Our laser customers need a compact recirculating chiller that stands on the bench beside the laser head and keeps its cooling water at a set temperature.
The floor units they use now are too big to share a bench and too coarse in their control.

1. Volume is 2,000 a year. Works cost should be about €700, with no more than €80,000 spent on tooling.
2. Remove at least 180 W with the water at room temperature, in rooms of 10 to 35 °C.
3. Hold any setting from 8 to 40 °C within 0.5 K at steady load, warming the water as well as cooling it.
4. Deliver at least 2 l/min against 0.3 bar in the laser and its hoses.
5. The coolant is distilled water, plain or with 20% inhibited glycol. The laser has aluminium passages, so no copper or brass may touch the coolant.
6. Tolerate the loss of 50 ml of coolant between refills, then stop before the pump draws air.
7. Stay within 420 mm high, 310 mm deep and 240 mm wide over all fittings, hoses and cord unplugged, and 10 kg dry.
8. One person carries it by one hand and runs it at once. The handle must bear 300 N.
9. It must run with its back against a wall. Settings are made and read at the front.
10. It runs on 100 to 240 V through an IEC 60320 C14 inlet and takes no more than 700 W. It needs an RS-232 port on a nine-pin D-sub, and two thumb-latch quick couplings of 1/4 inch flow for our hose set.
11. Openings in front of the fans must be under 8 mm. Leaks and condensation must not reach mains parts.
12. The user cleans the air filter monthly, without tools.
13. It must stop cooling or heating by itself if the flow fails or anything overheats.

---

**What the laser and the bench impose**

1. **Heat and lifting loads.** The laser gives off 180 W; I aim for 210 W. With input limited to 625 W, the air must carry 210 + 625 = 835 W. The unit weighs 8.8 kg dry and holds about 0.44 kg of coolant, so it hangs with 91 N. I design the handle for four times that, 360 N, which covers the 300 N asked.

**Moving the heat**

2. **Peltier modules, not a compressor.** A compressor would use much less power. But it needs extra parts to warm the water, and its oil must settle after the unit has lain on its side. Modules heat when their current is reversed, and their current can be set finely, which suits the 0.5 K band. The price is about 450 W of input at full cooling.

3. **Ten modules.** A 40 mm module of 12 V, 6 A moves roughly 50 W with no temperature difference and nothing at about 67 K. I expect 35 K across it, so at full current it moves 50 × (1 − 35/67) = 24 W. Five in series on 48 V get 9.6 V each and about 0.8 of that current, which costs 50 × (1 − 0.8)² = 2 W. Ten give about 220 W; seven would give 154 W, short of the 180 W asked.

4. **Five on each face of one cold plate.** A single row of ten at 47 mm pitch is 463 mm long, over the height limit. A double row on one face needs fins twice as tall for the same area. A 0.4 mm fin already loses so much along its 47 mm that doubling it adds only about a tenth. Two faces keep the fins short and put a sink on each side.

5. **A brazed aluminium plate, 50 × 298 × 12 mm.** Copper is barred, so body, lid, barbs and inner fin are all aluminium. The folded inner fin spreads heat and props the lid under the clamp.

6. **Sprung clamping.** Twelve M4 bolts beside the plate carry disc springs of 840 N each. That gives 12 × 840 / (5 × 1,600 mm²) = 1.26 MPa on the modules, and the springs hold it as grease settles. Twenty fin walls of 0.3 mm under each module see 2,016 N / 240 mm² = 8.4 MPa, well below the yield of soft 3003.

**Air with the back against a wall**

7. **Right to left.** The back is blocked and the front holds the controls. Air enters a door on the right, passes an 8 mm filter, 120 mm of fins and a 17 mm plenum, and leaves through two 120 mm fans on the left. I estimate 38 l/s, which warms by 835 / (0.038 × 1.15 × 1,005) = 19 K. The inlet plate, shroud and film baffles force it through the fins. Slots in the shroud bleed a little past boards and supplies.

**Water beside mains**

8. **Tank above pump.** The tank's floor is at 226 mm and the top of the pump's housing at 53 mm, so the pump stays primed. Water enters the foot of the cold plate and rises, sweeping out air. Tank outlet and return each have a closed nose with eight 5 mm side holes. At 2 l/min the water passes them at 33,300 / 157 = 210 mm/s, which calms the return jet.

9. **A dry bay.** A wall and shelf part the mains wiring from tank, pump and ports. The shelf's sheet stops 9.5 mm short of the right side and 5 mm short of the rear panel, and a leaking port could spray through these gaps onto the mains inlet. So 3 mm closed-cell foam lies on the shelf and runs on to the case, inlet plate and shroud. A slot lets it slide in round the base's earth lead, and a foam pad on the shroud fills the slot's mouth. Hoses, tank and the cold plate's ends have 6 mm of foam. Four 5 mm holes drain the base.

**Control that fails off**

10. **Two supplies.** A 48 V, 500 W supply feeds two strings of five modules; a 12 V, 60 W one feeds fans, pump and control. The water thermistor sits in the supply port, where it reads what the laser receives. Three thermostats and a contact of the control board lie in series in the 48 V supply's enable loop.

**A case within the tooling budget**

11. **Bent sheet where possible.** A moulded case this deep would take much of the €80,000. The case is 1.5 mm 5052 aluminium with a 2 mm base, and needs no dedicated tools. Moulds go where shape earns them: bezel, handle, cap and tank. The cover is a U deeper than it is wide, which strikes the brake's ram, so its right side is welded on.

12. **Handle and bar.** The glass-filled nylon handle is bolted through the top from a 184 × 25 × 5 mm bar underneath. Each screw pulls 180 N, 40 mm from the bar's end: 7.2 N·m, or 89 MPa across the screw hole. Without the bar the lever runs to the side wall, 45 mm, and even a 100 mm wide strip of the top would reach 216 MPa, above its yield.

**Making**

- Case, panels, shroud and trays: laser-cut and bent, with an inner radius of 1.5 mm and clinch nuts for threads. The door is punched with one slot tool.
- Bezel (ABS V0), handle (PA6-GF30), cap (PP): injection moulded, with draft and even walls.
- Tank (HDPE): blow moulded with round corners; turned spigots are spin welded in.
- Cold plate: milled, vacuum brazed, aged, then skimmed flat for the modules.
- Sinks: 6061 bases, milled and drilled, with folded 1050 fins bonded on.
- Port blocks: milled from acetal bar, which saves a mould.
- Foams, baffles and gaskets: die-cut.
- Bought: modules, fans, pump, supplies, couplings, display, switches, sensors and hose.

**Assembly**

1. Braze and leak test the cold plate. Stack sinks, modules and plate; tighten the bolts crosswise.
2. Add baffles and sensors, screw the core into the shroud, then fit wire tray and boards.
3. Screw the shroud to the base. Fit pump, its hose and the inlet plate.
4. Fit handle, tank, ports and sockets to the cover; slide it on from the rear.
5. Connect the other hoses through the open back, leak test, and slide in the fan tray from the front.
6. Stick the foam on the shelf. Fit supplies and partition to the rear panel, plug in and close.
7. Fit bezel, door and cap. Test earth bond, insulation, flow and cooling.

**Check against the brief**

1. Cost: neither the €700 nor the €80,000 of tooling is costed yet. Bent sheet, bar-stock port blocks and bought supplies serve it.
2. 180 W: to be tested; estimate 220 W, or 202 W after the pump's 18 W of heat.
3. 8 to 40 °C within 0.5 K: missed with the laser's full 180 W once the water is set about 3 K or more below the room; the rest is to be tested. Capacity falls as the water is set below room temperature, and the pump's 18 W can all end in the water: at 3 K below, the modules face 35 + 3 = 38 K and move 10 × (50 × (1 − 38/67) − 2) = 196 W, which leaves 178 W for the laser; at 8 °C in a 35 °C room they face 35 + 27 = 62 K and move 10 × (50 × (1 − 62/67) − 2) = 17 W, which doesn't even cover the pump. Full load there would take over a hundred modules, so I ask the buyer what load the chiller must hold at which setting, and in how warm a room.
4. 2 l/min at 0.3 bar: to be tested. The pump gives 0.49 bar at 3.8 l/min, which leaves 0.19 bar for the unit itself.
5. Coolant: met. It touches aluminium, plastics, rubber, silicone and stainless steel.
6. 50 ml: the volume is met when filled 85 mm deep. The float stops the pump at 65 mm, after 54 × 66 × 20 mm³, about 70 ml. I estimate that the outlet needs 56 mm to draw no air; that is to be tested.
7. Size and mass: met. 379 of 420 mm high, 280 of 310 deep, 217 of 240 wide; 8.8 of 10 kg dry.
8. Handle: grip and bar pass by calculation. A pull of 360 N at mid-span gives the hollow grip 360 × 91 / 4 = 8,190 N·mm, over about 160 mm³ 51 MPa, against some 100 MPa for moist PA6-GF30; the bar's 89 MPa stands against a yield of 160 MPa. Inserts and cover corners are to be tested at 360 N. Running at once: met, as no oil has to settle.
9. Back to the wall, front controls: met. The rear panel has no vents, and keys and display are on the sloping front.
10. Supply and connections: met. 625 W at most, of 700 W allowed, as the supplies give no more than 500 + 60 W, at an efficiency of about 90%; both take 100 to 240 V. C14, D-sub and couplings are fitted.
11. Openings: met, 5.4 mm between guard rings and 4.5 mm door slots, both under 8 mm. Keeping water from the mains: missed. The pump head and port blocks are bare and will sweat, so they need foam too, and how well the shelf's foam holds back a leaking port is to be tested. Above the core the bay is open, and the cold plate's upper hose joint could spray the main supply; the foam on the shelf would then hold that water in the bay. The joint needs a splash guard that drains to the tank's side. Its shape between the hose and the 48 V lead has to be worked out, and so has its fall, as the hose's foam lies only 1 mm above the core's level top. The same work must close the 1.5 mm slit between the wall's front edge and the shroud.
12. Filter: met. One knurled screw frees the door.
13. Self-stopping: to be tested. The three thermostats act directly; the rear sink's thermistor and the flow and level trips rely on the control board.

Still open: the cap has no vent, so warming from 5 to 45 °C raises the tank to an estimated 0.25 bar, still to be tested. If the tank can't bear that, the cap needs a relief valve. A trade-off I accept: the cover carries tank and ports, so it comes off only once the unit is drained.

The model below still lacks the guard at the upper hose joint, the seal at the wall's slit and the foam on pump head and port blocks. I won't release the chiller until they are in, the open tests are passed, the cost is worked out and the buyer has answered on the load below room temperature.

design.py (build123d, millimetres) builds the pieces and their assembly, and ends with product, the parts list, where each made piece names the folder of its shop programs. Its other words: bodies: what moves as one, the first standing still; joins: how the copies of a body hold; joints: a tree, each at 0 in the pose drawn; after: joints that move first; holds_by: the pair that keeps a setting, or hand, or load; order: each copy with the way it comes from, and how far; show: about six seconds of the product at work; comes_out: pulls right out; in_place: wound, tied or threaded where it sits; yearly: how many are made in a year; spec: the ratings, loads, sizes and flows of such a product; harnesses: wires and cables with their ends, holds and runs, cut to length; fills: oil, gas, sand, potting or vacuum in a vessel, not drawn. Part 1 of 3:

FILE: design.py
"""Thermoelectric recirculating laser chiller, 210 W."""
from functools import cache
from math import cos, hypot, radians, sin, tan

from build123d import *


UP, DOWN, LEFT, RIGHT, FRONT, BACK = (0, 0, 1), (0, 0, -1), (-1, 0, 0), (1, 0, 0), (0, -1, 0), (0, 1, 0)
ON, UNDER = (Align.CENTER, Align.CENTER, Align.MIN), (Align.CENTER, Align.CENTER, Align.MAX)
CUT, BOTH = Mode.SUBTRACT, (-1, 1)

# Sheet and fasteners
T, BEND_R = 1.5, 1.5
BEND = T + BEND_R
M3_CLEAR, M4_CLEAR, M5_CLEAR, M3_CLINCH, M4_CLINCH = 3.4, 4.5, 5.5, 4.2, 5.4
FLUSH_HEAD = 5.5  # countersink for small-head M3 screws, which leaves a land in the sheet
STANDOFF_H, WAVE_H = 8, 0.5

# Case
HALF_W, DEPTH, BOTTOM, TOP = 98, 254, 4, 338
INNER = HALF_W - T
TOP_FRONT, KNEE, SLOPE = 63, 276, 40
SEAM_Z = KNEE + TOP_FRONT * tan(radians(SLOPE))  # so deep a U strikes the brake's ram: the right side is welded on here and dressed flush
RETURN_W, BASE_T, REAR_FLANGE, REAR_NOTCH, REAR_PLAY = 15, 2, 16, 7, 0.4  # play all round the rear panel, with room for the powder
DRAIN_D, DRAINS = 5, [(28, 112), (-28, 200), (40, 212), (78, 212)]  # under cold plate, tank and ports
BASE_Z = BOTTOM + T
FLOOR = BASE_Z + BASE_T
UPPER_ROW, REAR_ROW, UNDER_ROW = 301, 243, 89
FOOT_D, FOOT_X, FOOT_YS = 20, 70, (20, 241)

# Bezel and keypad
BEZEL_SIDE, BEZEL_BOW, BEZEL_RIDGE, BEZEL_EDGE = 12, 23, 60, 4.5
WALL, BEZEL_DRAFT, LUG_W, LUG_T = 3, 0.6, 11, 3.2
PAD_W, PAD_H, PAD_R, PAD_DOWN = 143, 70, 10, 47.5
RECESS, RECESS_FLARE = 2.5, 1.3
KEY, KEY_PITCH, KEY_X, KEY_Y, KEY_RISE = 13.5, 31, -3, -21, 0.6
KEYS = [(KEY_X + (k - 1.5) * KEY_PITCH, KEY_Y) for k in range(4)]
VIEW_W, VIEW_H, VIEW_Y = 84, 22, 15
FILM, PCB, DOME_D, KEY_VENT, LENS_LAP, LENS_T = 0.3, 1.6, 12, 5, 3, 2
LCD_HOLES, LCD_DROP, LCD_PILOT = (108, 29), 9, 3.7  # 20 x 2 character module
LCD_H, GLASS_SUNK = LCD_DROP + PCB + FILM - LENS_T, 0.5  # the lens lies on the display's frame

# Handle
HANDLE_Y, HANDLE_H, HANDLE_OUT, HANDLE_IN, HANDLE_W, GRIP_W, GRIP_H, GRIP_R = 132, 41, 66, 45.5, 25, 22.4, 12, 2
HANDLE_BOLT, HANDLE_BOSS, BAR_L, BAR_T = 52, 11, 184, 5

# Fans, door and filter
FAN_Y, MID_Z, FAN_PITCH, FAN_OPENING = 92, 156, 121, 115
FAN, FAN_T, FAN_HOLES, FAN_BORE, FAN_HUB, FAN_CORNER = 120, 38, 105, 114, 48, 6  # standard 120 frame
GUARD_RINGS, GUARD_PITCH, GUARD_WIRE, GUARD_EYE = 8, 7, 1.6, 2
FAN_PILOT, FAN_SCREW_L, FAN_PLAY, PLENUM = 4.3, 16, 0.3, 17
FAN_COLLAR_W, FAN_COLLAR_T, EAR_W, EAR_L, EAR_Z = 7, 8, 40, 53, 90
DOOR_Y, DOOR_W, DOOR_H, DOOR_GAP, TAB_W, THUMB_Z = 98, 128, 240, 3, 18, 291
SLOT_L, SLOT_W, SLOT_WEB, SLOT_ROWS, SLOT_SPAN, RELIEF = 53, 4.5, 8, 29, 220, 3
DOOR_LEG, TONGUE_X, TONGUE_W, TONGUE_L, TONGUE_DIP, FILTER_T = 5.5, 40, 14, 15, 20, 8
TONGUE_NOSE, TONGUE_TIP, TONGUE_SLOT = 6, 8, (15.5, 7)
KNOB_D, KNOB_H, KNOB_NECK, KNOB_NECK_H = 10, 7, 7, 3.5
THUMB_L, THUMB_RELIEF, THUMB_CORE, THUMB_ROOM = 14, 8.5, 2.3, 9

# Thermal core
MODULE, MODULE_T, MODULE_PITCH, MODULE_ROWS = 40, 4, 47, 5
SINK_L, SINK_H, SINK_T, BOLT_X, BOLT_L, EDGE_TAP = 120, 248, 7.5, 30, 40, 10
FIN_T, FIN_PITCH, FIN_H, FIN_COUNT, FIN_L = 0.4, 2.5, 47, 16, SINK_L
PLATE_W, PLATE_L, PLATE_T, LID_T, PORT_Z, SKIM = 50, 298, 12, 1.8, 139, 0.2
CHANNEL_W, CHANNEL_L, CHANNEL_H, CHANNEL_R = 40, 288, 8, 7
WAVE_T, WAVE_PITCH, WAVE_COUNT, WAVE_L = 0.3, 2, 20, 236
FOAM_W, FOAM_PRESS, SPRING_H, SENSOR_X, LEAD_X, BAFFLE_T = 90, 2, 3.3, -42, -53, 0.5
LEAD_PITCH, LEAD_ROOM, LEAD_POCKET = 32, 4, 16
CUTOUT, CUTOUT_HOLE, CUTOUT_HOLE_Z = (7, 15, 4), 6, 107
SINK_END = -SINK_L / 2
WEB_X = SINK_END - PLENUM
SINK_FACE = PLATE_T / 2 + MODULE_T
CORE_X, CORE_Z = HALF_W - FILTER_T - T - FIN_L / 2, MID_Z + 6  # raised for the sleeved hose under it
SHROUD_HALF, SHROUD_L, FOOT_W, FOOT_LEG, RIM_OUT = SINK_FACE + SINK_T + FIN_H + 0.5, PLENUM + FIN_L - 0.5, 70, 15, 8
MODULE_ZS = [(k - (MODULE_ROWS - 1) / 2) * MODULE_PITCH for k in range(MODULE_ROWS)]
BOLT_ZS = [(k - MODULE_ROWS / 2) * MODULE_PITCH for k in range(MODULE_ROWS + 1)]
SINK_CLEAR, SINK_TAPPED = ([(s * BOLT_X, z) for z in BOLT_ZS[k::2] for s in BOTH] for k in (0, 1))
# Slots in the shroud's legs (side, x, z, width, height): filtered air leaves beside the fins, passes boards and supplies, and is drawn back through the bolt lanes
BLEEDS = [(-1, 42, MODULE_ZS[0], 24, 34), (-1, -28, BOLT_ZS[3], 50, 8),
          *[(1, 39, z, 30, 34) for z in MODULE_ZS[1:3]], *[(1, 30, z, 50, 7) for z in BOLT_ZS[4:]]]

# Tank and cap: neck thread 36 x 3
TANK_X, TANK_Y, NECK_HOLE, TANK_SCREWS = -59, 206, 43, (39, 48)
CAP_D, CAP_H, CAP_Z, CAP_RIBS, GASKET_D, GASKET_T = 42, 24, 340.5, 60, 48, 1.5
NECK_D, NECK_PITCH, NECK_THREAD, NECK_PLAY = 36, 3, 8, 0.5
BEAD_D, BEAD_H, CAP_TOP, LINER_T, SQUEEZE = 42, 3, 2, 2, 0.4
TANK_W, TANK_L, TANK_H, TANK_R, TANK_WALL, TANK_DROP, TANK_PLAY = 60, 72, 105, 8, 3, 5.5, 0.5
SPIGOTS, SPIGOT_D, NOSE_D, NOSE_L, NOSE_HOLE, NOSE_ROWS = [(-13, -7), (13, 15)], 17, 12, 17, 5, (3.5, 10.5)  # either side of the pinch-off seam
LOW_LEVEL, FLOAT_HOLE, FLOAT_STEM, FLOAT_SEAL_D, FLOAT_GRIP = 65, 23, 16, 28, 6
NECK_H = CAP_Z + CAP_H - CAP_TOP - LINER_T + SQUEEZE - (TOP - T)
TANK_FLOOR = -TANK_DROP - TANK_H

# Water lines: barbs for hose of 9.5 bore
HOSE_ID, HOSE_OD, HOSE_R, BORE, LAGGING, CLAMP_ROOM = 9.5, 15, 40, 6.5, 6, 22
BARB_L, RIDGE_Z, RIDGE_D, TIP_D, COLLAR_D, COLLAR_H, PILOT_D, PILOT_L = 19, 12, 10.6, 8.8, 15, 3, 9, 2
PUMP_X, PUMP_Y, PUMP_FOOT, PUMP_HOLES, PUMP_H, PUMP_PAD = -66, 199, (38, 76), (24, 64), 42, 3
PUMP_FLANGE, PUMP_PAD_FREE, SLEEVE_D, PUMP_WASHER = 3, 4, 6, 0.8
FITTING_LS = (12, 35)  # in-line thermistor in the supply port, flow sensor in the return port
BLOCK_W, BLOCK_L, PIPE_D, PIPE_PITCH, PIPE_L = 28, 24, 13.16, 1.337, 10  # pipe thread G1/4, ISO 228
SEAL_ID, SEAL_CORD, SEAL_ROOM = 13, 2, 18.2  # O-rings, squeezed to the thickness of the sheet

# Right side: y and z of the sockets
PORT_YS, PORTS_Z, PORT_SCREW, COUPLING_H = (195, 229.5), 40, 10, 20
SWITCH_Y, SOCKET_Y, MAINS_Z, SERIAL_Z = 192.5, 227, 92, 153.5
SWITCH_CUT, ROCKER_THROW, CUT_PLAY = (29, 33), 24, 0.5
INLET_CUT, INLET_PITCH = (21, 28.5), 40  # IEC 60320 C14 with a filter can
SERIAL_CUT, SERIAL_PITCH, JACK_D, JACK_PITCH, JACK_H, JACK_L = (11, 18.5), 25, 2.84, 0.635, 4.8, 4  # D-sub DE-9, screws 4-40 UNC

# Boards and supplies
BOARD_W, BOARD_H, BOARD_HOLES, BOARD_X, CONTROL_Z, POWER_Z = 110, 80, (100, 70), 22, 232, 135
CONTROL_PLUGS = {"12V": (-40, 33), "pump": (-28, 33), "level": (-17, 33), "flow": (-8.5, 33), "water": (2, 33), "sink": (14.5, 33), "display": (32, 33),
                 "keys": (48, 19), "cutouts": (48, 1), "serial": (48, -15), "fan 1": (-49, -14), "fan 2": (-49, 0), "power": (-20, -34)}
POWER_PLUGS = {"48V": (48, -2), "modules": (-34, -33), "control": (-20, 34)}
KEY_PLUG = (62, VIEW_Y)
MAIN_SUPPLY, MAIN_HOLES, AUX_SUPPLY, AUX_HOLES = (43, 130, 86), (28, 110), (52, 90, 30), (36, 70)
MAIN_FAN_D, MAIN_FAN_Z = 38, 22
PARTITION_X, PARTITION_Y, PARTITION_TOP, SHELF_Z, SHELF_LEG, SHELF_FOAM = 30, 160, 333, 62, 54, 3

# What holds and ends the wiring
TRAY_Z, TRAY_LEG, TRAY_FRONT, TRAY_ARM, TRAY_REAR, TRAY_SCREW_Z, TRAY_PLAY = 288, 20, 45, 11, 42, 280.5, 0.15
MOUNT_W, PUSH_MOUNT_W, MOUNT_T, MOUNT_H, MOUNT_HOLE, HOLDER_H = 12.5, 9, 1, 3.5, 4.8, 13
GROMMET_BORE, GROMMET_HOLE, GROMMET_D, GROMMET_LIP, SHELF_NOTCH = 6, 9, 12, 2, 17
CLIP_BORE, CLIP_T, CLIP_W, CLIP_REACH = 4.8, 0.75, 8, 10
WASHER_T, LUG_HOLE, LUG_BARREL = 0.6, 5.3, (8, 5, 4)
BLADE, SWITCH_DEPTH, INLET_DEPTH, HOOD_DEPTH = (0.8, 6.3, 8), 30, 36, 12.5  # quick-connect tabs 6.3 x 0.8, IEC 61210
LCD_HEADER = (20.3, 5, 2.5)  # 2 x 8 pins at 2.54, angled, so that the plug lies flat and the screws beside it are free
SOCKETS = {"pluggable 5.08 3": (15.5, 15.2, 8), "JST VH 3": (12, 8.7, 7), "JST VH 2": (8.1, 8.7, 7), "JST XA 2": (7.7, 6.6, 6)}  # the room that each plug takes
DC_BLOCK, DC_PITCH = (24, 10, 8), 5


def at(point, z_dir=UP, x_dir=None):
    return Plane(origin=point, x_dir=x_dir or (BACK if z_dir[0] else RIGHT), z_dir=z_dir).location


def side(y, z, s=1):
    return at((s * HALF_W, y, z), (s, 0, 0))


def corners(w, h):
    return [Pos(a * w / 2, b * h / 2) for a in BOTH for b in BOTH]


def behind(places, depth):
    """The same axes seen from the far side, depth further in."""
    return [p * Pos(0, 0, -depth) * Rot(180, 0, 0) for p in places]


def within(frame, places):
    return [frame.inverse() * p for p in places]


# Where the units stand
CORE = Pos(CORE_X, FAN_Y, CORE_Z)
PLATE = CORE * at((0, -PLATE_T / 2, 0), BACK)
SINKS = [CORE * at((0, s * SINK_FACE, 0), (0, s, 0)) for s in BOTH]
FAN_X = CORE_X + WEB_X - T
FANS = [at((FAN_X, FAN_Y, MID_Z + s * FAN_PITCH / 2), LEFT) for s in BOTH]
FAN_TRAY = at((FAN_X - FAN_T, FAN_Y, MID_Z), LEFT)
BASE, REAR, HANDLE = Pos(0, 0, BASE_Z), Pos(0, DEPTH, 0), Pos(0, HANDLE_Y, TOP)
PANEL = Pos(0, BEZEL_RIDGE, TOP) * Rot(SLOPE, 0, 0) * Pos(0, -PAD_DOWN)
KEYPAD = PANEL * Pos(0, 0, PCB - RECESS)
KEY_BOARD = KEYPAD * Rot(0, 180, 0)
DISPLAY = KEYPAD * Pos(0, VIEW_Y, -PCB - LCD_DROP)
TANK, CAP, PUMP = Pos(TANK_X, TANK_Y, TOP - T), Pos(TANK_X, TANK_Y, CAP_Z), Pos(PUMP_X, PUMP_Y, FLOOR + PUMP_PAD)
FLOAT = TANK * at((TANK_W / 2, 8, TANK_FLOOR + TANK_WALL + LOW_LEVEL), RIGHT)
DOOR, THUMB = side(DOOR_Y, MID_Z), side(DOOR_Y, THUMB_Z)
SWITCH, INLET, SERIAL = side(SWITCH_Y, MAINS_Z), side(SOCKET_Y, MAINS_Z), side(SOCKET_Y, SERIAL_Z)
PORTS = [side(y, PORTS_Z) * Rot(0, 0, turn) for y, turn in zip(PORT_YS, (180, 0))]
CONTROL, POWER = (at((BOARD_X, FAN_Y - SHROUD_HALF - STANDOFF_H, z), FRONT) for z in (CONTROL_Z, POWER_Z))
MAIN, AUX, TERMINAL = at((64, DEPTH - T, 255), FRONT), at((PARTITION_X + T, 206, 146), RIGHT, DOWN), at((80, DEPTH, 37), BACK)
# Earth studs: for the inlet alone, on the rear panel, on the cover for both bonding leads, and on the base
EARTHS = [at((INNER, 211, 133), LEFT, UP), at((68, DEPTH - T, 108), FRONT, DOWN), at((INNER, 203, 155), LEFT, BACK), at((48, 164, FLOOR), UP, LEFT)]
EARTH_LUGS = [p * Pos(0, 0, WASHER_T) for p in (*EARTHS, EARTHS[2] * Pos(0, 0, 1) * Rot(0, 0, -55))]
SENSOR_SEATS = [CORE * Pos(SENSOR_X, s * (SINK_FACE + SINK_T / 2), SINK_H / 2) for s in BOTH]
FROST_CUTOUT, WATER_CUTOUT = (CORE * at((s * PLATE_W / 2, -1, MODULE_ZS[-1]), (s, 0, 0)) for s in BOTH)

# Where wires leave the bought units: z points out, x along the row of pins
MAIN_AC, MAIN_DC, MAIN_ENABLE = at((11, -MAIN_SUPPLY[1] / 2 - 2, 53), FRONT, UP), Pos(8, 48, MAIN_SUPPLY[2] + DC_BLOCK[2]), Pos(-11, 56, MAIN_SUPPLY[2] + 2)
AUX_AC, AUX_DC = at((0, 35, AUX_SUPPLY[2] + 5), FRONT), at((-4, -38, AUX_SUPPLY[2] + 5), LEFT)
INLET_TABS = [Pos(x, y, -INLET_DEPTH) for x, y in ((-4, -8), (-4, 8), (6, 0))]  # L, N, earth
SWITCH_TABS = [p * Pos(0, 0, -SWITCH_DEPTH) for p in corners(14, 20)]  # load L, load N, line L, line N
LCD_PINS = at((5 - LCD_HOLES[0] / 2, 0, -PCB - LCD_HEADER[1] / 2), RIGHT)

# Tie mounts by what they sit on, x along the wires. Those in the shroud stand between the fin packs, which leave room for their barbs
FRONT_WALL, REAR_WALL, TRAY_TOP, LANES = FAN_Y - SHROUD_HALF - T, FAN_Y + SHROUD_HALF + T, TRAY_Z + T, [CORE_Z + z for z in BOLT_ZS]
PUMP_LANE, SENSOR_LANE, POWER_LANE, EARTH_LANE, SERIAL_LANE, CUTOUT_LANE = -28, -13, 82, 79, 88, 65
PUSHED = {"Shroud": {"modules": at((BOARD_X + POWER_PLUGS["modules"][0], FRONT_WALL, LANES[0]), FRONT, UP),
                     **{f"48V {k}": at((POWER_LANE, FRONT_WALL, z), FRONT, DOWN) for k, z in ((2, LANES[4]), (3, LANES[3]))},
                     **{f"pump {k}": at((PUMP_LANE, REAR_WALL, z), BACK, UP) for k, z in ((1, LANES[1]), (2, LANES[3]))},
                     "sensors 1": at((44, REAR_WALL, LANES[0]), BACK, LEFT),
                     **{f"sensors {k}": at((x, REAR_WALL, z), BACK, UP) for k, x, z in ((2, 0, LANES[1]), (3, 0, LANES[3]), (4, SENSOR_LANE + 5, LANES[4]))},
                     **{f"earth {k}": at((EARTH_LANE, REAR_WALL, z), BACK, UP) for k, z in ((1, LANES[0]), (2, LANES[1]))}},
          "Partition": {f"auxiliary {k}": at((PARTITION_X + T, PARTITION_Y + 8, z), RIGHT, UP) for k, z in ((1, 200), (2, 270))},
          "Fan tray": {"fans": at((-66, FRONT_WALL - T, 234), FRONT)}}
STUCK = {"Wire tray": {"pump 3": at((-35, 135, TRAY_TOP), UP, (-1, -3, 0)), "pump 4": at((-12, 46, TRAY_TOP), UP, (1, -1, 0)),
                       "sensors 5": at((SENSOR_LANE, 138, TRAY_TOP), UP, FRONT), "sensors 6": at((8, 47, TRAY_TOP), UP, FRONT),
                       **{f"cutouts {k}": at((x, CUTOUT_LANE, TRAY_TOP)) for k, x in ((1, -19), (2, 25))},
                       **{name: at((x, FRONT_WALL - T - TRAY_PLAY, TRAY_Z - 9), FRONT, way)
                          for name, x, way in (("48V 1", POWER_LANE - 1, DOWN), ("12V 1", 46, LEFT), ("12V 2", 0, LEFT))}},
         "Cover side": {f"serial {k}": at((INNER, y, z), LEFT, way) for k, y, z, way in ((1, SOCKET_Y, 205, UP), (2, SOCKET_Y, 290, UP), (5, 9, 258, DOWN))},
         "Cover": {f"serial {k}": at((SERIAL_LANE, y, TOP - T), DOWN, FRONT) for k, y in ((3, 180), (4, 84))},
         "Bezel": {"panel 1": PANEL * at((-64, KEY_Y, -RECESS - WALL), DOWN, FRONT), "panel 2": at((0, WALL - BEZEL_BOW + 0.05, 250), BACK)}}
MAINS_HOLDER = at((INNER, 195, 119), LEFT)

# Barbs, each placed at the root of its shank, and the hoses between them
PLATE_BARBS = [PLATE * Pos(0, -s * PORT_Z, PLATE_T + SKIM + COLLAR_H) for s in BOTH]
TANK_PORTS = [TANK * at((x, y, TANK_FLOOR), DOWN) for x, y in SPIGOTS]
TANK_BARBS = [p * Pos(0, 0, COLLAR_H) for p in TANK_PORTS]
PUMP_BARBS = [Pos(0, 0, PUMP_H + COLLAR_H), at((27, -19, PUMP_H - 13), RIGHT)]
PORT_BACKS = behind(PORTS, T + BLOCK_L)
PORT_BARBS = [p * Pos(0, 0, length) for p, length in zip(PORT_BACKS, FITTING_LS)]
HOSES = {"suction": (TANK_BARBS[0], 25, [], 25, PUMP * PUMP_BARBS[0]),
         "pump": (PUMP * PUMP_BARBS[1], 28.5, [], 71, PLATE_BARBS[0]),
         "supply": (PLATE_BARBS[1], 31, [(-2, 182, CORE_Z + PORT_Z)], 60, PORT_BARBS[0]),
         "return": (PORT_BARBS[1], 75, [], 25, TANK_BARBS[1])}  # barb, run to the first corner, corners between, run from the last, barb

# Fasteners, by what they hold
SINK_EDGE_HOLES = [at((FIN_L / 2, z, SINK_T / 2), RIGHT) for z in MODULE_ZS[::2]] + [at((SINK_END, CORE_Z - MID_Z, SINK_T / 2), LEFT)] + [
    at((SENSOR_X, s * SINK_H / 2, SINK_T / 2), (0, s, 0)) for s in BOTH]
LEAD_CLIP, CORE_POST = (s * SINK_EDGE_HOLES[3] for s in SINKS)
INLET_EARS = [INLET * Pos(0, s * INLET_PITCH / 2) for s in BOTH]
JACK_POSTS = [SERIAL * Pos(0, s * SERIAL_PITCH / 2) for s in BOTH]
FLUSH = {"bezel": [side(y, z, s) for s in BOTH for y, z in ((12, 125), (44, UPPER_ROW))] + [at((0, 70, TOP), UP, BACK)],
         "rear": [side(REAR_ROW, z, s) for s in BOTH for z in (72, UPPER_ROW)] + [at((0, REAR_ROW, TOP))],
         "tank": [TANK * Pos(0, 0, T) * p for p in corners(*TANK_SCREWS)],
         "stay": [side(135, UPPER_ROW)],
         "shroud": [CORE_POST * Pos(0, 0, PLENUM + T)]}
LONG_FLUSH = {"inlet plate": [SINKS[1] * p * Pos(0, 0, T) for p in SINK_EDGE_HOLES[:3]],  # the other sink floats on the disc springs
              "ports": [p * Pos(s * PORT_SCREW, -s * PORT_SCREW) for p in PORTS for s in BOTH],
              "mains": [p * Pos(0, 0, 3) for p in INLET_EARS]}
COVER_SUNK = FLUSH["bezel"] + FLUSH["rear"] + FLUSH["tank"] + FLUSH["stay"] + LONG_FLUSH["ports"]
PAN = {"cover": [at((s * UNDER_ROW, y, BOTTOM), DOWN) for s in BOTH for y in (8, 51, 146, 216)],
       "shroud": [at((CORE_X + WEB_X - 11, FAN_Y + s * (FOOT_W / 2 - 8), BASE_Z), DOWN) for s in BOTH],
       "inlet plate": [at((CORE_X + FIN_L / 2 - 10, FAN_Y + s * (FOOT_W / 2 - 8), BASE_Z), DOWN) for s in BOTH],
       "rear": [at((s * 40, REAR_ROW, BASE_Z), DOWN) for s in BOTH],
       "boards": [b * Pos(0, 0, PCB) * p for b in (CONTROL, POWER) for p in corners(*BOARD_HOLES)],
       "fan tray": [FAN_TRAY * at((-SHROUD_HALF - 2 * T, s * EAR_Z, 5 - EAR_L), LEFT) for s in BOTH],
       "partition": [at((PARTITION_X - 9, DEPTH, z), BACK) for z in (90, 200, 310)],
       "main supply": behind([MAIN * p for p in corners(*MAIN_HOLES)], T),
       "auxiliary supply": behind([AUX * p for p in corners(*AUX_HOLES)], T),
       "sensors": [p * Pos(0, 0, 1) for p in SENSOR_SEATS],
       "lead clip": [LEAD_CLIP * Pos(0, 0, 2 * CLIP_T)],
       "wire tray": [at((x, FAN_Y + s * (SHROUD_HALF + 2 * T + TRAY_PLAY), TRAY_SCREW_Z), (0, s, 0)) for x, s in ((-39, -1), (64, -1), (-39, 1))]}
PUMP_SCREWS = [PUMP * Pos(0, 0, PUMP_FLANGE) * p for p in corners(*PUMP_HOLES)]
NUTS = {"Base": behind(PAN["cover"], T + BASE_T) + behind(PUMP_SCREWS, PUMP_FLANGE + PUMP_PAD + BASE_T),
        "Shroud": behind(PAN["shroud"], T + BASE_T) + behind(PAN["fan tray"], 2 * T) + behind(PAN["wire tray"], 2 * T + TRAY_PLAY),
        "Inlet plate": behind(PAN["inlet plate"], T + BASE_T) + behind([THUMB], FILTER_T + T),
        "Partition": behind(PAN["partition"], 2 * T),
        "Rear panel": behind(PAN["rear"], T + BASE_T + REAR_PLAY) + behind(FLUSH["rear"], 2 * T + REAR_PLAY),
        "Tank bracket": behind(FLUSH["tank"], 2 * T),
        "Cover side": behind(INLET_EARS, T)}
FAN_GUIDES = [at((FAN_X + T, FAN_Y + 45, MID_Z + s * ((FAN + FAN_PITCH + M3_CLINCH) / 2 + FAN_PLAY)), LEFT) for s in BOTH]
STANDOFFS = {"Shroud": [p * Pos(0, 0, -PCB - STANDOFF_H) for p in PAN["boards"]] + FAN_GUIDES,
             "Inlet plate": [p * Pos(0, 0, -T - STANDOFF_H) for p in FLUSH["stay"]]}
LUGS = [p * Pos(0, 0, -T) for p in FLUSH["bezel"]]
FAN_SEATS = [f * Pos(0, 0, FAN_T + T) * p for f in FANS for p in corners(FAN_HOLES, FAN_HOLES)]
BOLT_SEATS = [s * Pos(x, y, SINK_T) for s in SINKS for x, y in SINK_CLEAR]
HANDLE_SEATS = [HANDLE * at((s * HANDLE_BOLT, 0, 0), DOWN) for s in BOTH]
LCD_SEATS = [DISPLAY * p for p in corners(*LCD_HOLES)]


# ---- Shapes that several pieces share

def turned(*profile):
    """The (radius, z) outline revolved about z."""
    with BuildPart() as part:
        with BuildSketch(Plane.XZ):
            Polygon(*profile, align=None)
        revolve(axis=Axis.Z)
    return part.part


def ring(inside, outside, height):
    return turned((inside / 2, 0), (outside / 2, 0), (outside / 2, height), (inside / 2, height))


def hexagon(flats, height):
    with BuildPart() as part:
        with BuildSketch():
            RegularPolygon(flats / 2, 6, major_radius=False)
        extrude(amount=height)
    return part.part


def slab(w, h, r, thickness):
    with BuildPart() as part:
        with BuildSketch():
            RectangleRounded(w, h, r)
        extrude(amount=thickness)
    return part.part


def flange(edge, out, toward, width, leg, angle=90):
    """A bend and its straight leg. edge: the middle of the sheet's edge, on the inside of the bend."""
    plane = Plane(origin=Vector(edge) + Vector(toward) * BEND_R, x_dir=-Vector(toward), z_dir=Vector(out).cross(Vector(toward)))
    with BuildPart() as part:
        with BuildSketch(Plane.XZ), Locations((BEND_R + T / 2, 0)):
            Rectangle(T, width)
        revolve(axis=Axis.Z, revolution_arc=angle)
        with Locations(Rot(0, 0, angle) * Pos(BEND_R + T / 2, leg / 2)):
            Box(T, leg, width)
    return plane.location * part.part


def barb(*root):
    """A hose barb from z = 0 up, on the (radius, z) outline of its root."""
    return turned((BORE / 2, root[0][1]), *root, (HOSE_ID / 2, 0), (HOSE_ID / 2, RIDGE_Z), (RIDGE_D / 2, RIDGE_Z),
                  (RIDGE_D / 2, RIDGE_Z + 1), (TIP_D / 2, BARB_L), (BORE / 2, BARB_L))


# ---- Sheet metal

@cache
def cover_form():
    with BuildPart() as part:
        with BuildSketch(Plane.XZ) as section:
            with Locations((0, (TOP + BOTTOM) / 2)):
                Rectangle(2 * HALF_W, TOP - BOTTOM)
            fillet(section.vertices(), BEND)
            offset(amount=-T, mode=CUT)
            with Locations((0, BOTTOM)):
                Rectangle(2 * (HALF_W - RETURN_W), 4 * T, mode=CUT)
        extrude(amount=-DEPTH)
        with BuildSketch(Plane.YZ):
            Polygon((0, KNEE), (TOP_FRONT, KNEE + TOP_FRONT * tan(radians(SLOPE))), (TOP_FRONT, TOP), (0, TOP), align=None)
        extrude(amount=HALF_W, both=True, mode=CUT)
        for place, size, r in ((DOOR, (DOOR_W + 2 * DOOR_GAP, DOOR_H + 2 * DOOR_GAP), 1), (SWITCH, SWITCH_CUT, 0.5), (INLET, INLET_CUT, 2), (SERIAL, SERIAL_CUT, 2)):
            add(place * slab(*size, r, -T), mode=CUT)
        for places, d in (([side(FAN_Y, f.position.Z, -1) for f in FANS], FAN_OPENING), ([TANK], NECK_HOLE), (HANDLE_SEATS, M5_CLEAR),
                          (PORTS, SEAL_ROOM), (INLET_EARS, M3_CLINCH), (JACK_POSTS, 3.2), (PAN["cover"], M3_CLEAR),
                          ([THUMB], THUMB_ROOM), ([side(15, z) for z in (197, 207)], 2.5)):
            with Locations(*places):
                Hole(d / 2, T)
        with Locations(*COVER_SUNK):
            CounterSinkHole(M3_CLEAR / 2, FLUSH_HEAD / 2, T, 90)
    return part.part


def right_side():
    return Pos(HALF_W, DEPTH / 2, SEAM_Z) * slab(HALF_W, 2 * DEPTH, 1, -TOP)


def make_cover():
    return cover_form() - right_side()


def make_cover_side():
    return cover_form() & right_side()


def make_base():
    with BuildPart() as part:
        add(Pos(0, DEPTH / 2) * slab(2 * (HALF_W - BEND) - 0.5, DEPTH - 0.5, 2, BASE_T))
        with Locations(*within(BASE, NUTS["Base"])):
            Hole(M3_CLINCH / 2, BASE_T)
        with Locations(*within(BASE, PAN["shroud"] + PAN["inlet plate"] + PAN["rear"])):
            Hole(M3_CLEAR / 2, BASE_T)
        with Locations(*DRAINS):
            Hole(DRAIN_D / 2)
    return part.part


def make_rear_panel():
    top, low = TOP - T - REAR_PLAY, FLOOR + REAR_PLAY
    w, h, z = 2 * (INNER - REAR_PLAY - BEND), top - low - 2 * BEND, (top + low) / 2
    with BuildPart() as part:
        with Locations((0, -T / 2, z)):
            Box(w, T, h)
        for s in BOTH:
            add(flange((s * w / 2, -T, z), (s, 0, 0), FRONT, h - 2, REAR_FLANGE - BEND))
            add(flange((0, -T, z + s * h / 2), (0, 0, s), FRONT, w - 2, REAR_FLANGE - BEND))
        with Locations((INNER, -REAR_FLANGE, PORTS_Z)):  # room for the port block
            Box(4 * T, 2 * REAR_NOTCH, BLOCK_W + 2, mode=CUT)
        with Locations((TANK_X, -REAR_FLANGE, top)):  # room for the tank bracket
            Box(TANK_W, 2 * REAR_NOTCH, 2 * T, mode=CUT)
        for places, d in ((NUTS["Rear panel"], M3_CLINCH), ([TERMINAL], M4_CLINCH), (PAN["main supply"] + PAN["partition"], M3_CLEAR)):
            with Locations(*within(REAR, places)):
                Hole(d / 2, T)
    return part.part


def make_partition():
    """Wall and shelf that part all mains wiring from the water"""
    back, low = DEPTH - T - BEND, SHELF_Z + BEND
    w, h, y, z = back - PARTITION_Y, PARTITION_TOP - low, (back + PARTITION_Y) / 2, (PARTITION_TOP + low) / 2
    with BuildPart() as part:
        with Locations((PARTITION_X + T / 2, y, z)):
            Box(T, w, h)
        add(flange((PARTITION_X, back, z + 1), BACK, LEFT, h - 2, REAR_FLANGE - BEND))
        add(flange((PARTITION_X + T, y - 1, low), DOWN, RIGHT, w - 2, SHELF_LEG))
        with Locations((PARTITION_X + BEND + SHELF_LEG, PARTITION_Y, SHELF_Z)):  # the shelf slides in round the base's earth lead
            Box(2 * SHELF_NOTCH, 2 * SHELF_NOTCH, 4 * T, mode=CUT)
        for places, d in ((NUTS["Partition"], M3_CLINCH), (PAN["auxiliary supply"], M3_CLEAR), (PUSHED["Partition"].values(), MOUNT_HOLE)):
            with Locations(*places):
                Hole(d / 2, T)
    return part.part


def make_shroud():
    """The duct from the inlet plate to the fans; it carries the boards"""
    half, low = SHROUD_HALF - BEND_R, FLOOR + BEND - CORE_Z
    with BuildPart() as part:
        with Locations((WEB_X - T / 2, 0, low)):
            Box(T, 2 * half, SINK_H / 2 - low, align=ON)
        for s in BOTH:
            add(flange((WEB_X, s * half, 0), (0, s, 0), RIGHT, SINK_H, SHROUD_L - BEND_R))
        add(flange((WEB_X - T, 0, low), DOWN, LEFT, 2 * half, FOOT_LEG))
        for s, x, z, w, h in BLEEDS:
            add(at((x, s * SHROUD_HALF, z), (0, s, 0)) * slab(w, h, 2, T), mode=CUT)
        for places, d in ((FANS, FAN_BORE), (NUTS["Shroud"] + STANDOFFS["Shroud"], M3_CLINCH), (PUSHED["Shroud"].values(), MOUNT_HOLE)):
            with Locations(*within(CORE, places)):
                Hole(d / 2, T)
        with Locations(*within(CORE, FLUSH["shroud"])):
            CounterSinkHole(M3_CLEAR / 2, FLUSH_HEAD / 2, T, 90)
    return part.part


def make_fan_tray():
    """With the bezel off and the screws of its two ears out, it draws forward with both fans"""
    with BuildPart() as part:
        Box(2 * SHROUD_HALF, 2 * SHROUD_HALF + FAN_PITCH, T, align=ON)
        for s in BOTH:
            add(flange((-SHROUD_HALF, s * EAR_Z, 0), LEFT, DOWN, EAR_W, EAR_L - BEND_R))
        with GridLocations(0, FAN_PITCH, 1, 2):
            Hole(FAN_OPENING / 2)
        for places, d in ((FAN_SEATS, M5_CLEAR), (PAN["fan tray"], M3_CLEAR + 2 * FAN_PLAY), (PUSHED["Fan tray"].values(), MOUNT_HOLE)):
            with Locations(*within(FAN_TRAY, places)):
                Hole(d / 2, T)
    return part.part


def make_wire_tray():
    """It bridges the core's top, round the sensors; its two bends lead the wires over the shroud's cut edges"""
    left, half = CORE_X + WEB_X + BEND_R, SHROUD_HALF + T + TRAY_PLAY - BEND_R
    with BuildPart() as part:
        with Locations((left + TRAY_ARM / 2, FAN_Y, TRAY_Z)):
            Box(TRAY_ARM, 2 * half, T, align=ON)
        for s, w in zip(BOTH, (SHROUD_L - BEND_R, TRAY_REAR)):
            with Locations((left + w / 2, FAN_Y + s * (half - TRAY_FRONT / 2), TRAY_Z)):
                Box(w, TRAY_FRONT, T, align=ON)
            add(flange((left + w / 2, FAN_Y + s * half, TRAY_Z), (0, s, 0), DOWN, w, TRAY_LEG))
        fillet(part.edges().filter_by(Axis.Z).filter_by(lambda e: abs(e.center().Y - FAN_Y) < half - 1), 4)
        with Locations(*PAN["wire tray"]):
            Hole(M3_CLEAR / 2 + 2 * TRAY_PLAY, T)
        with Locations(*[CONTROL * Pos(s * BOARD_HOLES[0] / 2, BOARD_HOLES[1] / 2) for s in BOTH]):  # two notches seat it on the control board's upper standoffs
            Box(M3_CLINCH + 2 * TRAY_PLAY, M3_CLINCH, STANDOFF_H, align=UNDER, mode=CUT)
    return part.part


def make_inlet_plate():
    """Backs the filter and lets air into the fin packs only. Its rims close on the cover round the door"""
    x, y, low, door_z = FIN_L / 2, DOOR_Y - FAN_Y, FLOOR + BEND - CORE_Z, MID_Z - CORE_Z
    near, dip, half = SINK_FACE + SINK_T + 2, radians(TONGUE_DIP), DOOR_W / 2 + RIM_OUT
    ledge = door_z + BEND - DOOR_H / 2 - BEND / cos(dip) - (FILTER_T + T - BEND_R) * tan(dip) - 0.25
    outline = [(y + half, low), (y + half, SINK_H / 2 + 32), (y - half, SINK_H / 2), (y - half, low)]  # the top falls to pass under the bezel's lug
    with BuildPart() as part:
        with BuildSketch(Plane.YZ.offset(x)):
            Polygon(*outline, align=None)
            for s in BOTH:
                far = min(DOOR_W / 2 - 4 + s * y, SHROUD_HALF - 1)
                for z in MODULE_ZS:
                    foot, head = z - (FIN_COUNT - 1) * FIN_PITCH / 2, min(z + (FIN_COUNT - 1) * FIN_PITCH / 2, door_z + DOOR_H / 2 - 5)
                    with Locations((s * (near + far) / 2, (foot + head) / 2)):
                        RectangleRounded(far - near, head - foot, 2, mode=CUT)
                with Locations((y + s * TONGUE_X, ledge + TONGUE_SLOT[1] / 2)):
                    Rectangle(*TONGUE_SLOT, mode=CUT)
        extrude(amount=T)
        rim = [Vector(x + T, *point) for point in outline]
        for a, b in zip(rim, rim[1:]):
            add(flange((a + b) / 2, (b - a).cross(Vector(RIGHT)).normalized(), RIGHT, (b - a).length - BEND, FILTER_T - BEND))
        for a, b in ((y - half, -46), (-36, 49), (59, y + half)):  # feet, between the base's nuts
            add(flange((x, (a + b) / 2, low), DOWN, LEFT, b - a, FOOT_LEG))
        with Locations(*within(CORE, NUTS["Inlet plate"] + STANDOFFS["Inlet plate"])):
            Hole(M3_CLINCH / 2, T)
        with Locations(*within(CORE, LONG_FLUSH["inlet plate"])):
            CounterSinkHole(M3_CLEAR / 2, FLUSH_HEAD / 2, T, 90)
    return part.part


def make_tank_bracket():
    """A fork under the neck's bead; its cheeks keep the tank from turning with the cap"""
    w, half = TANK_W - 4, TANK_L / 2 + TANK_PLAY - BEND_R
    with BuildPart() as part:
        with BuildSketch():
            Rectangle(w, 2 * half)
            SlotCenterPoint((w / 2, 0), (0, 0), NECK_D + 2 * TANK_PLAY, mode=CUT)
        extrude(amount=-T)
        for s in BOTH:
            add(flange((0, s * half, -T), (0, s, 0), DOWN, w, 27))
        with Locations(*corners(*TANK_SCREWS)):
            Hole(M3_CLINCH / 2, T)
    return part.part


def make_handle_bar():
    """Takes the handle's pull to the cover's corners"""
    with BuildPart() as part:
        add(slab(BAR_L, HANDLE_W, 3, BAR_T))
        with GridLocations(2 * HANDLE_BOLT, 0, 2, 1):
            Hole(M5_CLEAR / 2)
    return part.part


def door_tongue():
    """It dips behind the slot's lower edge, and ends in a level, tapered nose that leads it in."""
    dip = radians(TONGUE_DIP)
    along, up = Vector(0, -sin(dip), -cos(dip)), Vector(0, cos(dip), -sin(dip))
    knee = Vector(0, 0, -BEND_R) - up * BEND_R + along * TONGUE_L
    root = (knee + up * BEND_R).Z
    with BuildPart() as part:
        add(flange((0, 0, 0), FRONT, DOWN, TONGUE_W, TONGUE_L, 90 - TONGUE_DIP))
        add(flange(knee, along, up, TONGUE_W, TONGUE_NOSE, TONGUE_DIP))
        with BuildSketch(Plane.XZ):
            Polygon((TONGUE_W / 2, root), (TONGUE_TIP / 2, root - TONGUE_NOSE), (TONGUE_W / 2, root - TONGUE_NOSE), align=None)
            mirror(about=Plane.YZ)
        extrude(amount=TONGUE_L, mode=CUT)
    return part.part


def make_filter_door():
    """A shallow tray. Two tongues hook down into the inlet plate, and the thumb screw clamps the tab."""
    w, h, eye = DOOR_W - 2 * BEND, DOOR_H - 2 * BEND, THUMB_Z - MID_Z
    lip = (w - TAB_W) / 2 - RELIEF
    with BuildPart() as part:
        with BuildSketch():
            Rectangle(w, h)
            SlotCenterPoint((0, h / 2), (0, eye), TAB_W)
            with Locations(*[(s * (TAB_W + RELIEF) / 2, h / 2) for s in BOTH]):
                Rectangle(RELIEF, 2, mode=CUT)
            with Locations((0, eye)):
                Circle(1.5, mode=CUT)  # tapped M3
            with GridLocations(SLOT_L + SLOT_WEB, SLOT_SPAN / (SLOT_ROWS - 1), 2, SLOT_ROWS):
                SlotOverall(SLOT_L, SLOT_W, mode=CUT)
        extrude(amount=T)
        add(flange((0, -h / 2, 0), FRONT, DOWN, w, DOOR_LEG, 90 - TONGUE_DIP))
        for s in BOTH:
            add(flange((s * w / 2, 0, 0), (s, 0, 0), DOWN, h, DOOR_LEG))
            add(flange((s * (w - lip) / 2, h / 2, 0), BACK, DOWN, lip, DOOR_LEG))
            add(Pos(s * TONGUE_X, -h / 2) * door_tongue())
    return part.part


# ---- Mouldings

def dish(inset):
    """The keypad's recess. Its walls lie flatter than the slope, so that they draw along y."""
    with BuildPart() as part:
        for rise in (0, RECESS + 1):
            grow = 0.5 + inset / 3 + rise * RECESS_FLARE
            with BuildSketch(Plane(PANEL).offset(rise - RECESS - inset)):
                RectangleRounded(PAD_W + 2 * grow, PAD_H + 2 * grow, PAD_R + grow)
        loft(ruled=True)
    return part.part


def behind_bezel(reach=60):
    """All that lies behind the bezel's rim."""
    with BuildPart() as part:
        with BuildSketch(Plane.YZ):
            Polygon((0, -reach), (DEPTH, -reach), (DEPTH, TOP + reach), (TOP_FRONT, TOP + reach),
                    (TOP_FRONT, KNEE + TOP_FRONT * tan(radians(SLOPE))), (0, KNEE), align=None)
        extrude(amount=HALF_W + reach, both=True)
    return part.part

@cache
def bezel_form(inset):
    """The bezel's outer face, or the one that lies inset behind it, run on past the rim."""
    draft, slope, back = tan(radians(BEZEL_DRAFT)), radians(SLOPE), TOP_FRONT + 30
    half, nose, top, low = HALF_W - inset - TOP_FRONT / 2 * draft, inset - BEZEL_SIDE, TOP - inset, BOTTOM + inset
    ridge, front = BEZEL_RIDGE + inset * tan(slope / 2), -BEZEL_BOW - 5
    with BuildPart() as part:
        with BuildSketch():
            with BuildLine():
                arc = ThreePointArc((-half - nose * draft, nose), (0, inset - BEZEL_BOW), (half + nose * draft, nose))
                Polyline(arc @ 1, (half + back * draft, back), (-half - back * draft, back), arc @ 0)
            make_face()
        extrude(amount=TOP + 5)
        with BuildSketch(Plane.YZ):
            Polygon((front, low - front * draft), (back, low - back * draft), (back, top + (back - ridge) * draft), (ridge, top),
                    (front, top - (ridge - front) * tan(slope)), align=None)
        extrude(amount=HALF_W + 5, both=True, mode=Mode.INTERSECT)
        fillet(part.edges().filter_by(lambda e: e.center().Y < back - 1), BEZEL_EDGE - inset)
        add(dish(inset), mode=CUT)
    return part.part


def bezel_openings():
    """For the display, and for the air under each key's dome"""
    with BuildPart() as part:
        for place, w, h, r in (((0, 12.5), 132, 41, 3), *[(key, KEY_VENT, KEY_VENT, 2) for key in KEYS]):
            for y, grow in ((-1, 0), (2 * WALL, 0.2)):
                with BuildSketch(Plane(Pos(0, y, 0) * PANEL * Pos(*place, -RECESS))):
                    RectangleRounded(w + 2 * grow, h + 2 * grow, r + grow)
            loft(ruled=True)
    return part.part


def bezel_lugs():
    """They reach in under the cover and carry the inserts"""
    with BuildPart() as part:
        for lug in LUGS:
            with BuildSketch(Plane(lug * at((6, 0, -LUG_T / 2), LEFT))):
                Rectangle(LUG_W, LUG_T - 0.5)
            extrude(amount=45, taper=-0.55)
        add(bezel_form(1), mode=Mode.INTERSECT)
    return part.part


def make_bezel():
    with BuildPart() as part:
        add(bezel_form(0))
        for room in (bezel_form(WALL), behind_bezel(), bezel_openings()):
            add(room, mode=CUT)
        add(bezel_lugs())
        with Locations(*LUGS):
            Hole(2, LUG_T + 0.1)
    return part.part


@cache
def handle_form(inset):
    """The handle's outside with the grip's opening filled."""
    foot, top, half = HANDLE_OUT - inset, HANDLE_H - inset, HANDLE_W / 2 - inset
    lean, draft = top * tan(radians(8)), (top + 1) * tan(radians(2.5))
    with BuildPart() as part:
        with BuildSketch(Plane.XZ) as arch:
            Polygon((-foot, 0), (foot, 0), (foot - lean, top), (lean - foot, top), align=None)
            fillet(arch.vertices().group_by(Axis.Y)[-1], 16 - inset)
        extrude(amount=HANDLE_W, both=True)
        with BuildSketch(Plane.YZ):
            Polygon((-half, 0), (half, 0), (half - draft, top + 1), (draft - half, top + 1), align=None)
        extrude(amount=HANDLE_OUT, both=True, mode=Mode.INTERSECT)
        fillet(part.edges().filter_by(lambda e: abs(e.center().Y) > 1 and e.center().Z > 1), 5.5 - inset)
    return part.part


def handle_opening():
    """Under the grip; it rounds the rims that lie on the fingers."""
    under = HANDLE_H - GRIP_H
    with BuildPart() as part:
        with BuildSketch(Plane.XZ) as opening:
            Polygon((-HANDLE_IN, 0), (HANDLE_IN, 0), (HANDLE_IN - 0.5, under), (0.5 - HANDLE_IN, under), align=None)
            fillet(opening.vertices().group_by(Axis.Y)[-1], 5)
        extrude(amount=2 * HANDLE_W, both=True)
        with BuildSketch(Plane.YZ), Locations((0, under)):
            Rectangle(4 * HANDLE_W, GRIP_R, align=(Align.CENTER, Align.MIN))
            RectangleRounded(GRIP_W, GRIP_H, GRIP_R + 0.5, align=(Align.CENTER, Align.MIN), mode=CUT)
        extrude(amount=HANDLE_IN - 6, both=True)
    return part.part


def make_handle():
    with BuildPart() as part:
        add(handle_form(0))
        with BuildPart(mode=CUT):  # cored from below round the legs' inner walls and bosses
            add(handle_form(WALL))
            with BuildSketch(Plane.XZ):
                Polygon((HANDLE_IN - 1, 0), (HANDLE_IN + WALL, 0), (HANDLE_IN + WALL + 0.5, HANDLE_H), (HANDLE_IN - 1.5, HANDLE_H), align=None)
                mirror(about=Plane.YZ)
            extrude(amount=HANDLE_W, both=True, mode=CUT)
            with GridLocations(2 * HANDLE_BOLT, 0, 2, 1):
                Cone(HANDLE_BOSS / 2, HANDLE_BOSS / 2 + 0.45, HANDLE_H, align=ON, mode=CUT)
        with BuildPart(mode=CUT):  # blind holes for the inserts, cored up to the skin
            with GridLocations(2 * HANDLE_BOLT, 0, 2, 1):
                Cone(3, 2.62, HANDLE_H, align=ON)
            add(handle_form(2), mode=Mode.INTERSECT)
        add(handle_opening(), mode=CUT)
    return part.part


def cap_room():
    r, deep = NECK_D / 2, CAP_H - CAP_TOP
    skirt = deep - LINER_T - NECK_THREAD
    return turned((0, 0), (r + NECK_PLAY + 0.2, 0), (r + NECK_PLAY, skirt), (r, skirt), (r, deep), (0, deep))


def make_cap():
    r = CAP_D / 2 - 0.2
    with BuildPart() as part:
        Cone(r, r - CAP_H * tan(radians(1)), CAP_H, align=ON)
        fillet(part.edges().sort_by(Axis.Z)[-1], 1.5)
        with PolarLocations(r - 0.2, CAP_RIBS, 3):
            Cone(0.7, 0.4, CAP_H - 2, align=ON)
        add(cap_room(), mode=CUT)
    return part.part


def tank_form(inset, neck=NECK_H):
    """The tank's outside or inside; z = 0 is the underside of the bead that it hangs by."""
    r, step = NECK_D / 2, -T - TANK_PLAY
    with BuildPart() as part:
        with Locations((0, 0, TANK_FLOOR + TANK_H / 2)):
            Box(TANK_W - 2 * inset, TANK_L - 2 * inset, TANK_H - 2 * inset)
        fillet(part.edges(), TANK_R - inset)
        with BuildSketch(Plane.XZ):
            Polygon((-inset, -20), (r + 6, -20), (r + 6, -TANK_DROP), (r + 2.5, -TANK_DROP), (r + 2.5, step), (r, step), (r, 0),
                    (BEAD_D / 2, 0), (BEAD_D / 2, BEAD_H), (r, BEAD_H), (r, neck + inset), (-inset, neck + inset), align=None)
            if inset:
                offset(amount=-inset)
        revolve(axis=Axis.Z)
    return part.part


def make_tank():
    with BuildPart() as part:
        add(tank_form(0))
        add(tank_form(TANK_WALL), mode=CUT)
        for places, d in ((TANK_PORTS, NOSE_D), ([FLOAT], FLOAT_HOLE)):
            with Locations(*within(TANK, places)):
                Hole(d / 2, TANK_WALL)
    return part.part


# ---- Thermal core

def make_cold_plate():
    with BuildPart() as part:
        Box(PLATE_W, PLATE_L, PLATE_T - LID_T, align=ON)
        add(Pos(0, 0, PLATE_T - LID_T) * slab(CHANNEL_W, CHANNEL_L, CHANNEL_R, -CHANNEL_H), mode=CUT)
    return part.part


def make_cold_plate_lid():
    with BuildPart() as part:
        add(slab(PLATE_W, PLATE_L, 1, LID_T + SKIM))
        with Locations((0, 0, LID_T)):
            Box(PLATE_W, SINK_H, SKIM, align=ON, mode=CUT)  # the modules' seat, skimmed after brazing
        with GridLocations(0, 2 * PORT_Z, 1, 2):
            Hole(PILOT_D / 2)
    return part.part


def folded_fin(thickness, pitch, height, count, length):
    """A square wave of strip: walls at x = 0, pitch, ..., running along y."""
    with BuildPart() as part:
        with BuildSketch(Plane.XZ):
            with Locations(((count - 1) * pitch / 2, height / 2)):
                Rectangle((count - 1) * pitch + thickness, height)
            with Locations(*[((k + 0.5) * pitch, height / 2 + (thickness if k % 2 else -thickness)) for k in range(count - 1)]):
                Rectangle(pitch - thickness, height, mode=CUT)
        extrude(amount=-length)
    return part.part


def make_water_fin():
    return folded_fin(WAVE_T, WAVE_PITCH, CHANNEL_H, WAVE_COUNT, WAVE_L)


def make_air_fin():
    return folded_fin(FIN_T, FIN_PITCH, FIN_H, FIN_COUNT, FIN_L)


def make_barb():
    pilot = PILOT_D / 2 - 0.05
    return barb((pilot, -COLLAR_H - PILOT_L), (pilot, -COLLAR_H), (COLLAR_D / 2, -COLLAR_H), (COLLAR_D / 2, 0))


def make_heat_sink_base():
    """Rows of holes are clear and tapped in turn, so that one base, turned over, mates with another."""
    with BuildPart() as part:
        Box(SINK_L, SINK_H, SINK_T, align=ON)
        for places, d, depth in ((SINK_CLEAR, M4_CLEAR, SINK_T), (SINK_TAPPED, 4, SINK_T), (SINK_EDGE_HOLES, 3, EDGE_TAP), (SINK_EDGE_HOLES, 2.5, EDGE_TAP + 2)):
            with Locations(*places):
                Hole(d / 2, depth)
    return part.part


def make_foam_frame():
    """Drawn at its free thickness; the clamp squeezes it to the modules'. Each module's two leads bend together in a pocket, and a slit closes on them."""
    wide, neck = (LEAD_PITCH + LEAD_ROOM) / 2, -MODULE / 2 - LEAD_POCKET
    pocket = [(0, wide), (-MODULE / 2 - LEAD_ROOM, wide), (neck + LEAD_ROOM, wide - 2 * LEAD_ROOM), (neck, LEAD_ROOM / 2), (-FOAM_W, LEAD_ROOM / 2)]
    with BuildPart() as part:
        with BuildSketch():
            Rectangle(FOAM_W, SINK_H)
            with Locations(*[(0, z) for z in MODULE_ZS]):
                Rectangle(MODULE, MODULE, mode=CUT)
                Polygon(*pocket, *[(x, -y) for x, y in pocket[::-1]], align=None, mode=CUT)
            with Locations(*SINK_CLEAR, *SINK_TAPPED):
                Circle(M4_CLEAR / 2, mode=CUT)
        extrude(amount=MODULE_T + FOAM_PRESS)
    return part.part


def make_foam_strip():
    with BuildPart() as part:
        add(slab(PLATE_T + 2 * FOAM_PRESS, SINK_H, 1, PLATE_T))
        with Locations((0, -CUTOUT_HOLE_Z)):  # a cut-out's leads leave here, under the top bolt; sealed with neutral silicone
            Hole(CUTOUT_HOLE / 2)
    return part.part


def make_baffle():
    """Closes the shroud above or below, so that the fans draw through the fins."""
    with BuildPart() as part:
        with BuildSketch() as film:
            with Locations((WEB_X + SHROUD_L / 2, 0)):
                Rectangle(SHROUD_L, 2 * (SHROUD_HALF + T))
            with Locations(((SINK_L - PLATE_W - 1) / 2, 0)):  # for the cold plate
                Rectangle(SINK_L, PLATE_T + 1, mode=CUT)
            fillet(film.vertices(), 1)
            with Locations((LEAD_X, 0)):  # for the leads of the modules below, and of the frost cut-out above
                Circle(GROMMET_HOLE / 2, mode=CUT)
            with Locations(*[(SENSOR_X - 6, s * (SINK_FACE + SINK_T / 2)) for s in BOTH]):  # for the sensors
                RectangleRounded(23, 9, 1, mode=CUT)
        extrude(amount=BAFFLE_T)
    return part.part


def make_fan_collar():
    """Stuck flat on the fan tray, it keeps the warm exhaust from coming back in under the cover."""
    with BuildPart() as part:
        with BuildSketch():
            for w, mode in ((2 * SHROUD_HALF, Mode.ADD), (2 * (SHROUD_HALF - FAN_COLLAR_W), CUT)):
                RectangleRounded(w, w + FAN_PITCH, 4, mode=mode)
        extrude(amount=FAN_COLLAR_T)
    return part.part


# ---- Small made pieces

def make_port_block():
    with BuildPart() as part:
        Box(BLOCK_W, BLOCK_W, BLOCK_L, align=UNDER)
        Hole(PIPE_D / 2)
        with Locations(*[(s * PORT_SCREW, -s * PORT_SCREW) for s in BOTH]):
            Hole(1.5, EDGE_TAP)
            Hole(1.25, EDGE_TAP + 2)
    return part.part


def make_tank_spigot():
    """A barb whose closed nose stands in the tank. Eight side holes calm the return jet, and keep the outlet from drawing a vortex"""
    floor, r = -COLLAR_H - TANK_WALL, NOSE_D / 2 - 0.05
    with BuildPart() as part:
        add(barb((r, floor - NOSE_L), (r, -COLLAR_H), (SPIGOT_D / 2, -COLLAR_H), (SPIGOT_D / 2, 0)))
        with Locations((0, 0, floor - NOSE_L)):
            Cylinder(r, TANK_WALL, align=ON)
        with Locations(*[at((0, 0, floor - row), way) for row in NOSE_ROWS for way in (RIGHT, BACK)]):
            Hole(NOSE_HOLE / 2)
    return part.part


def make_neck_gasket():
    """Stuck on the cover and stretched round the tank's bead, it keeps spills out of the case."""
    return ring(BEAD_D - 1, GASKET_D, GASKET_T)
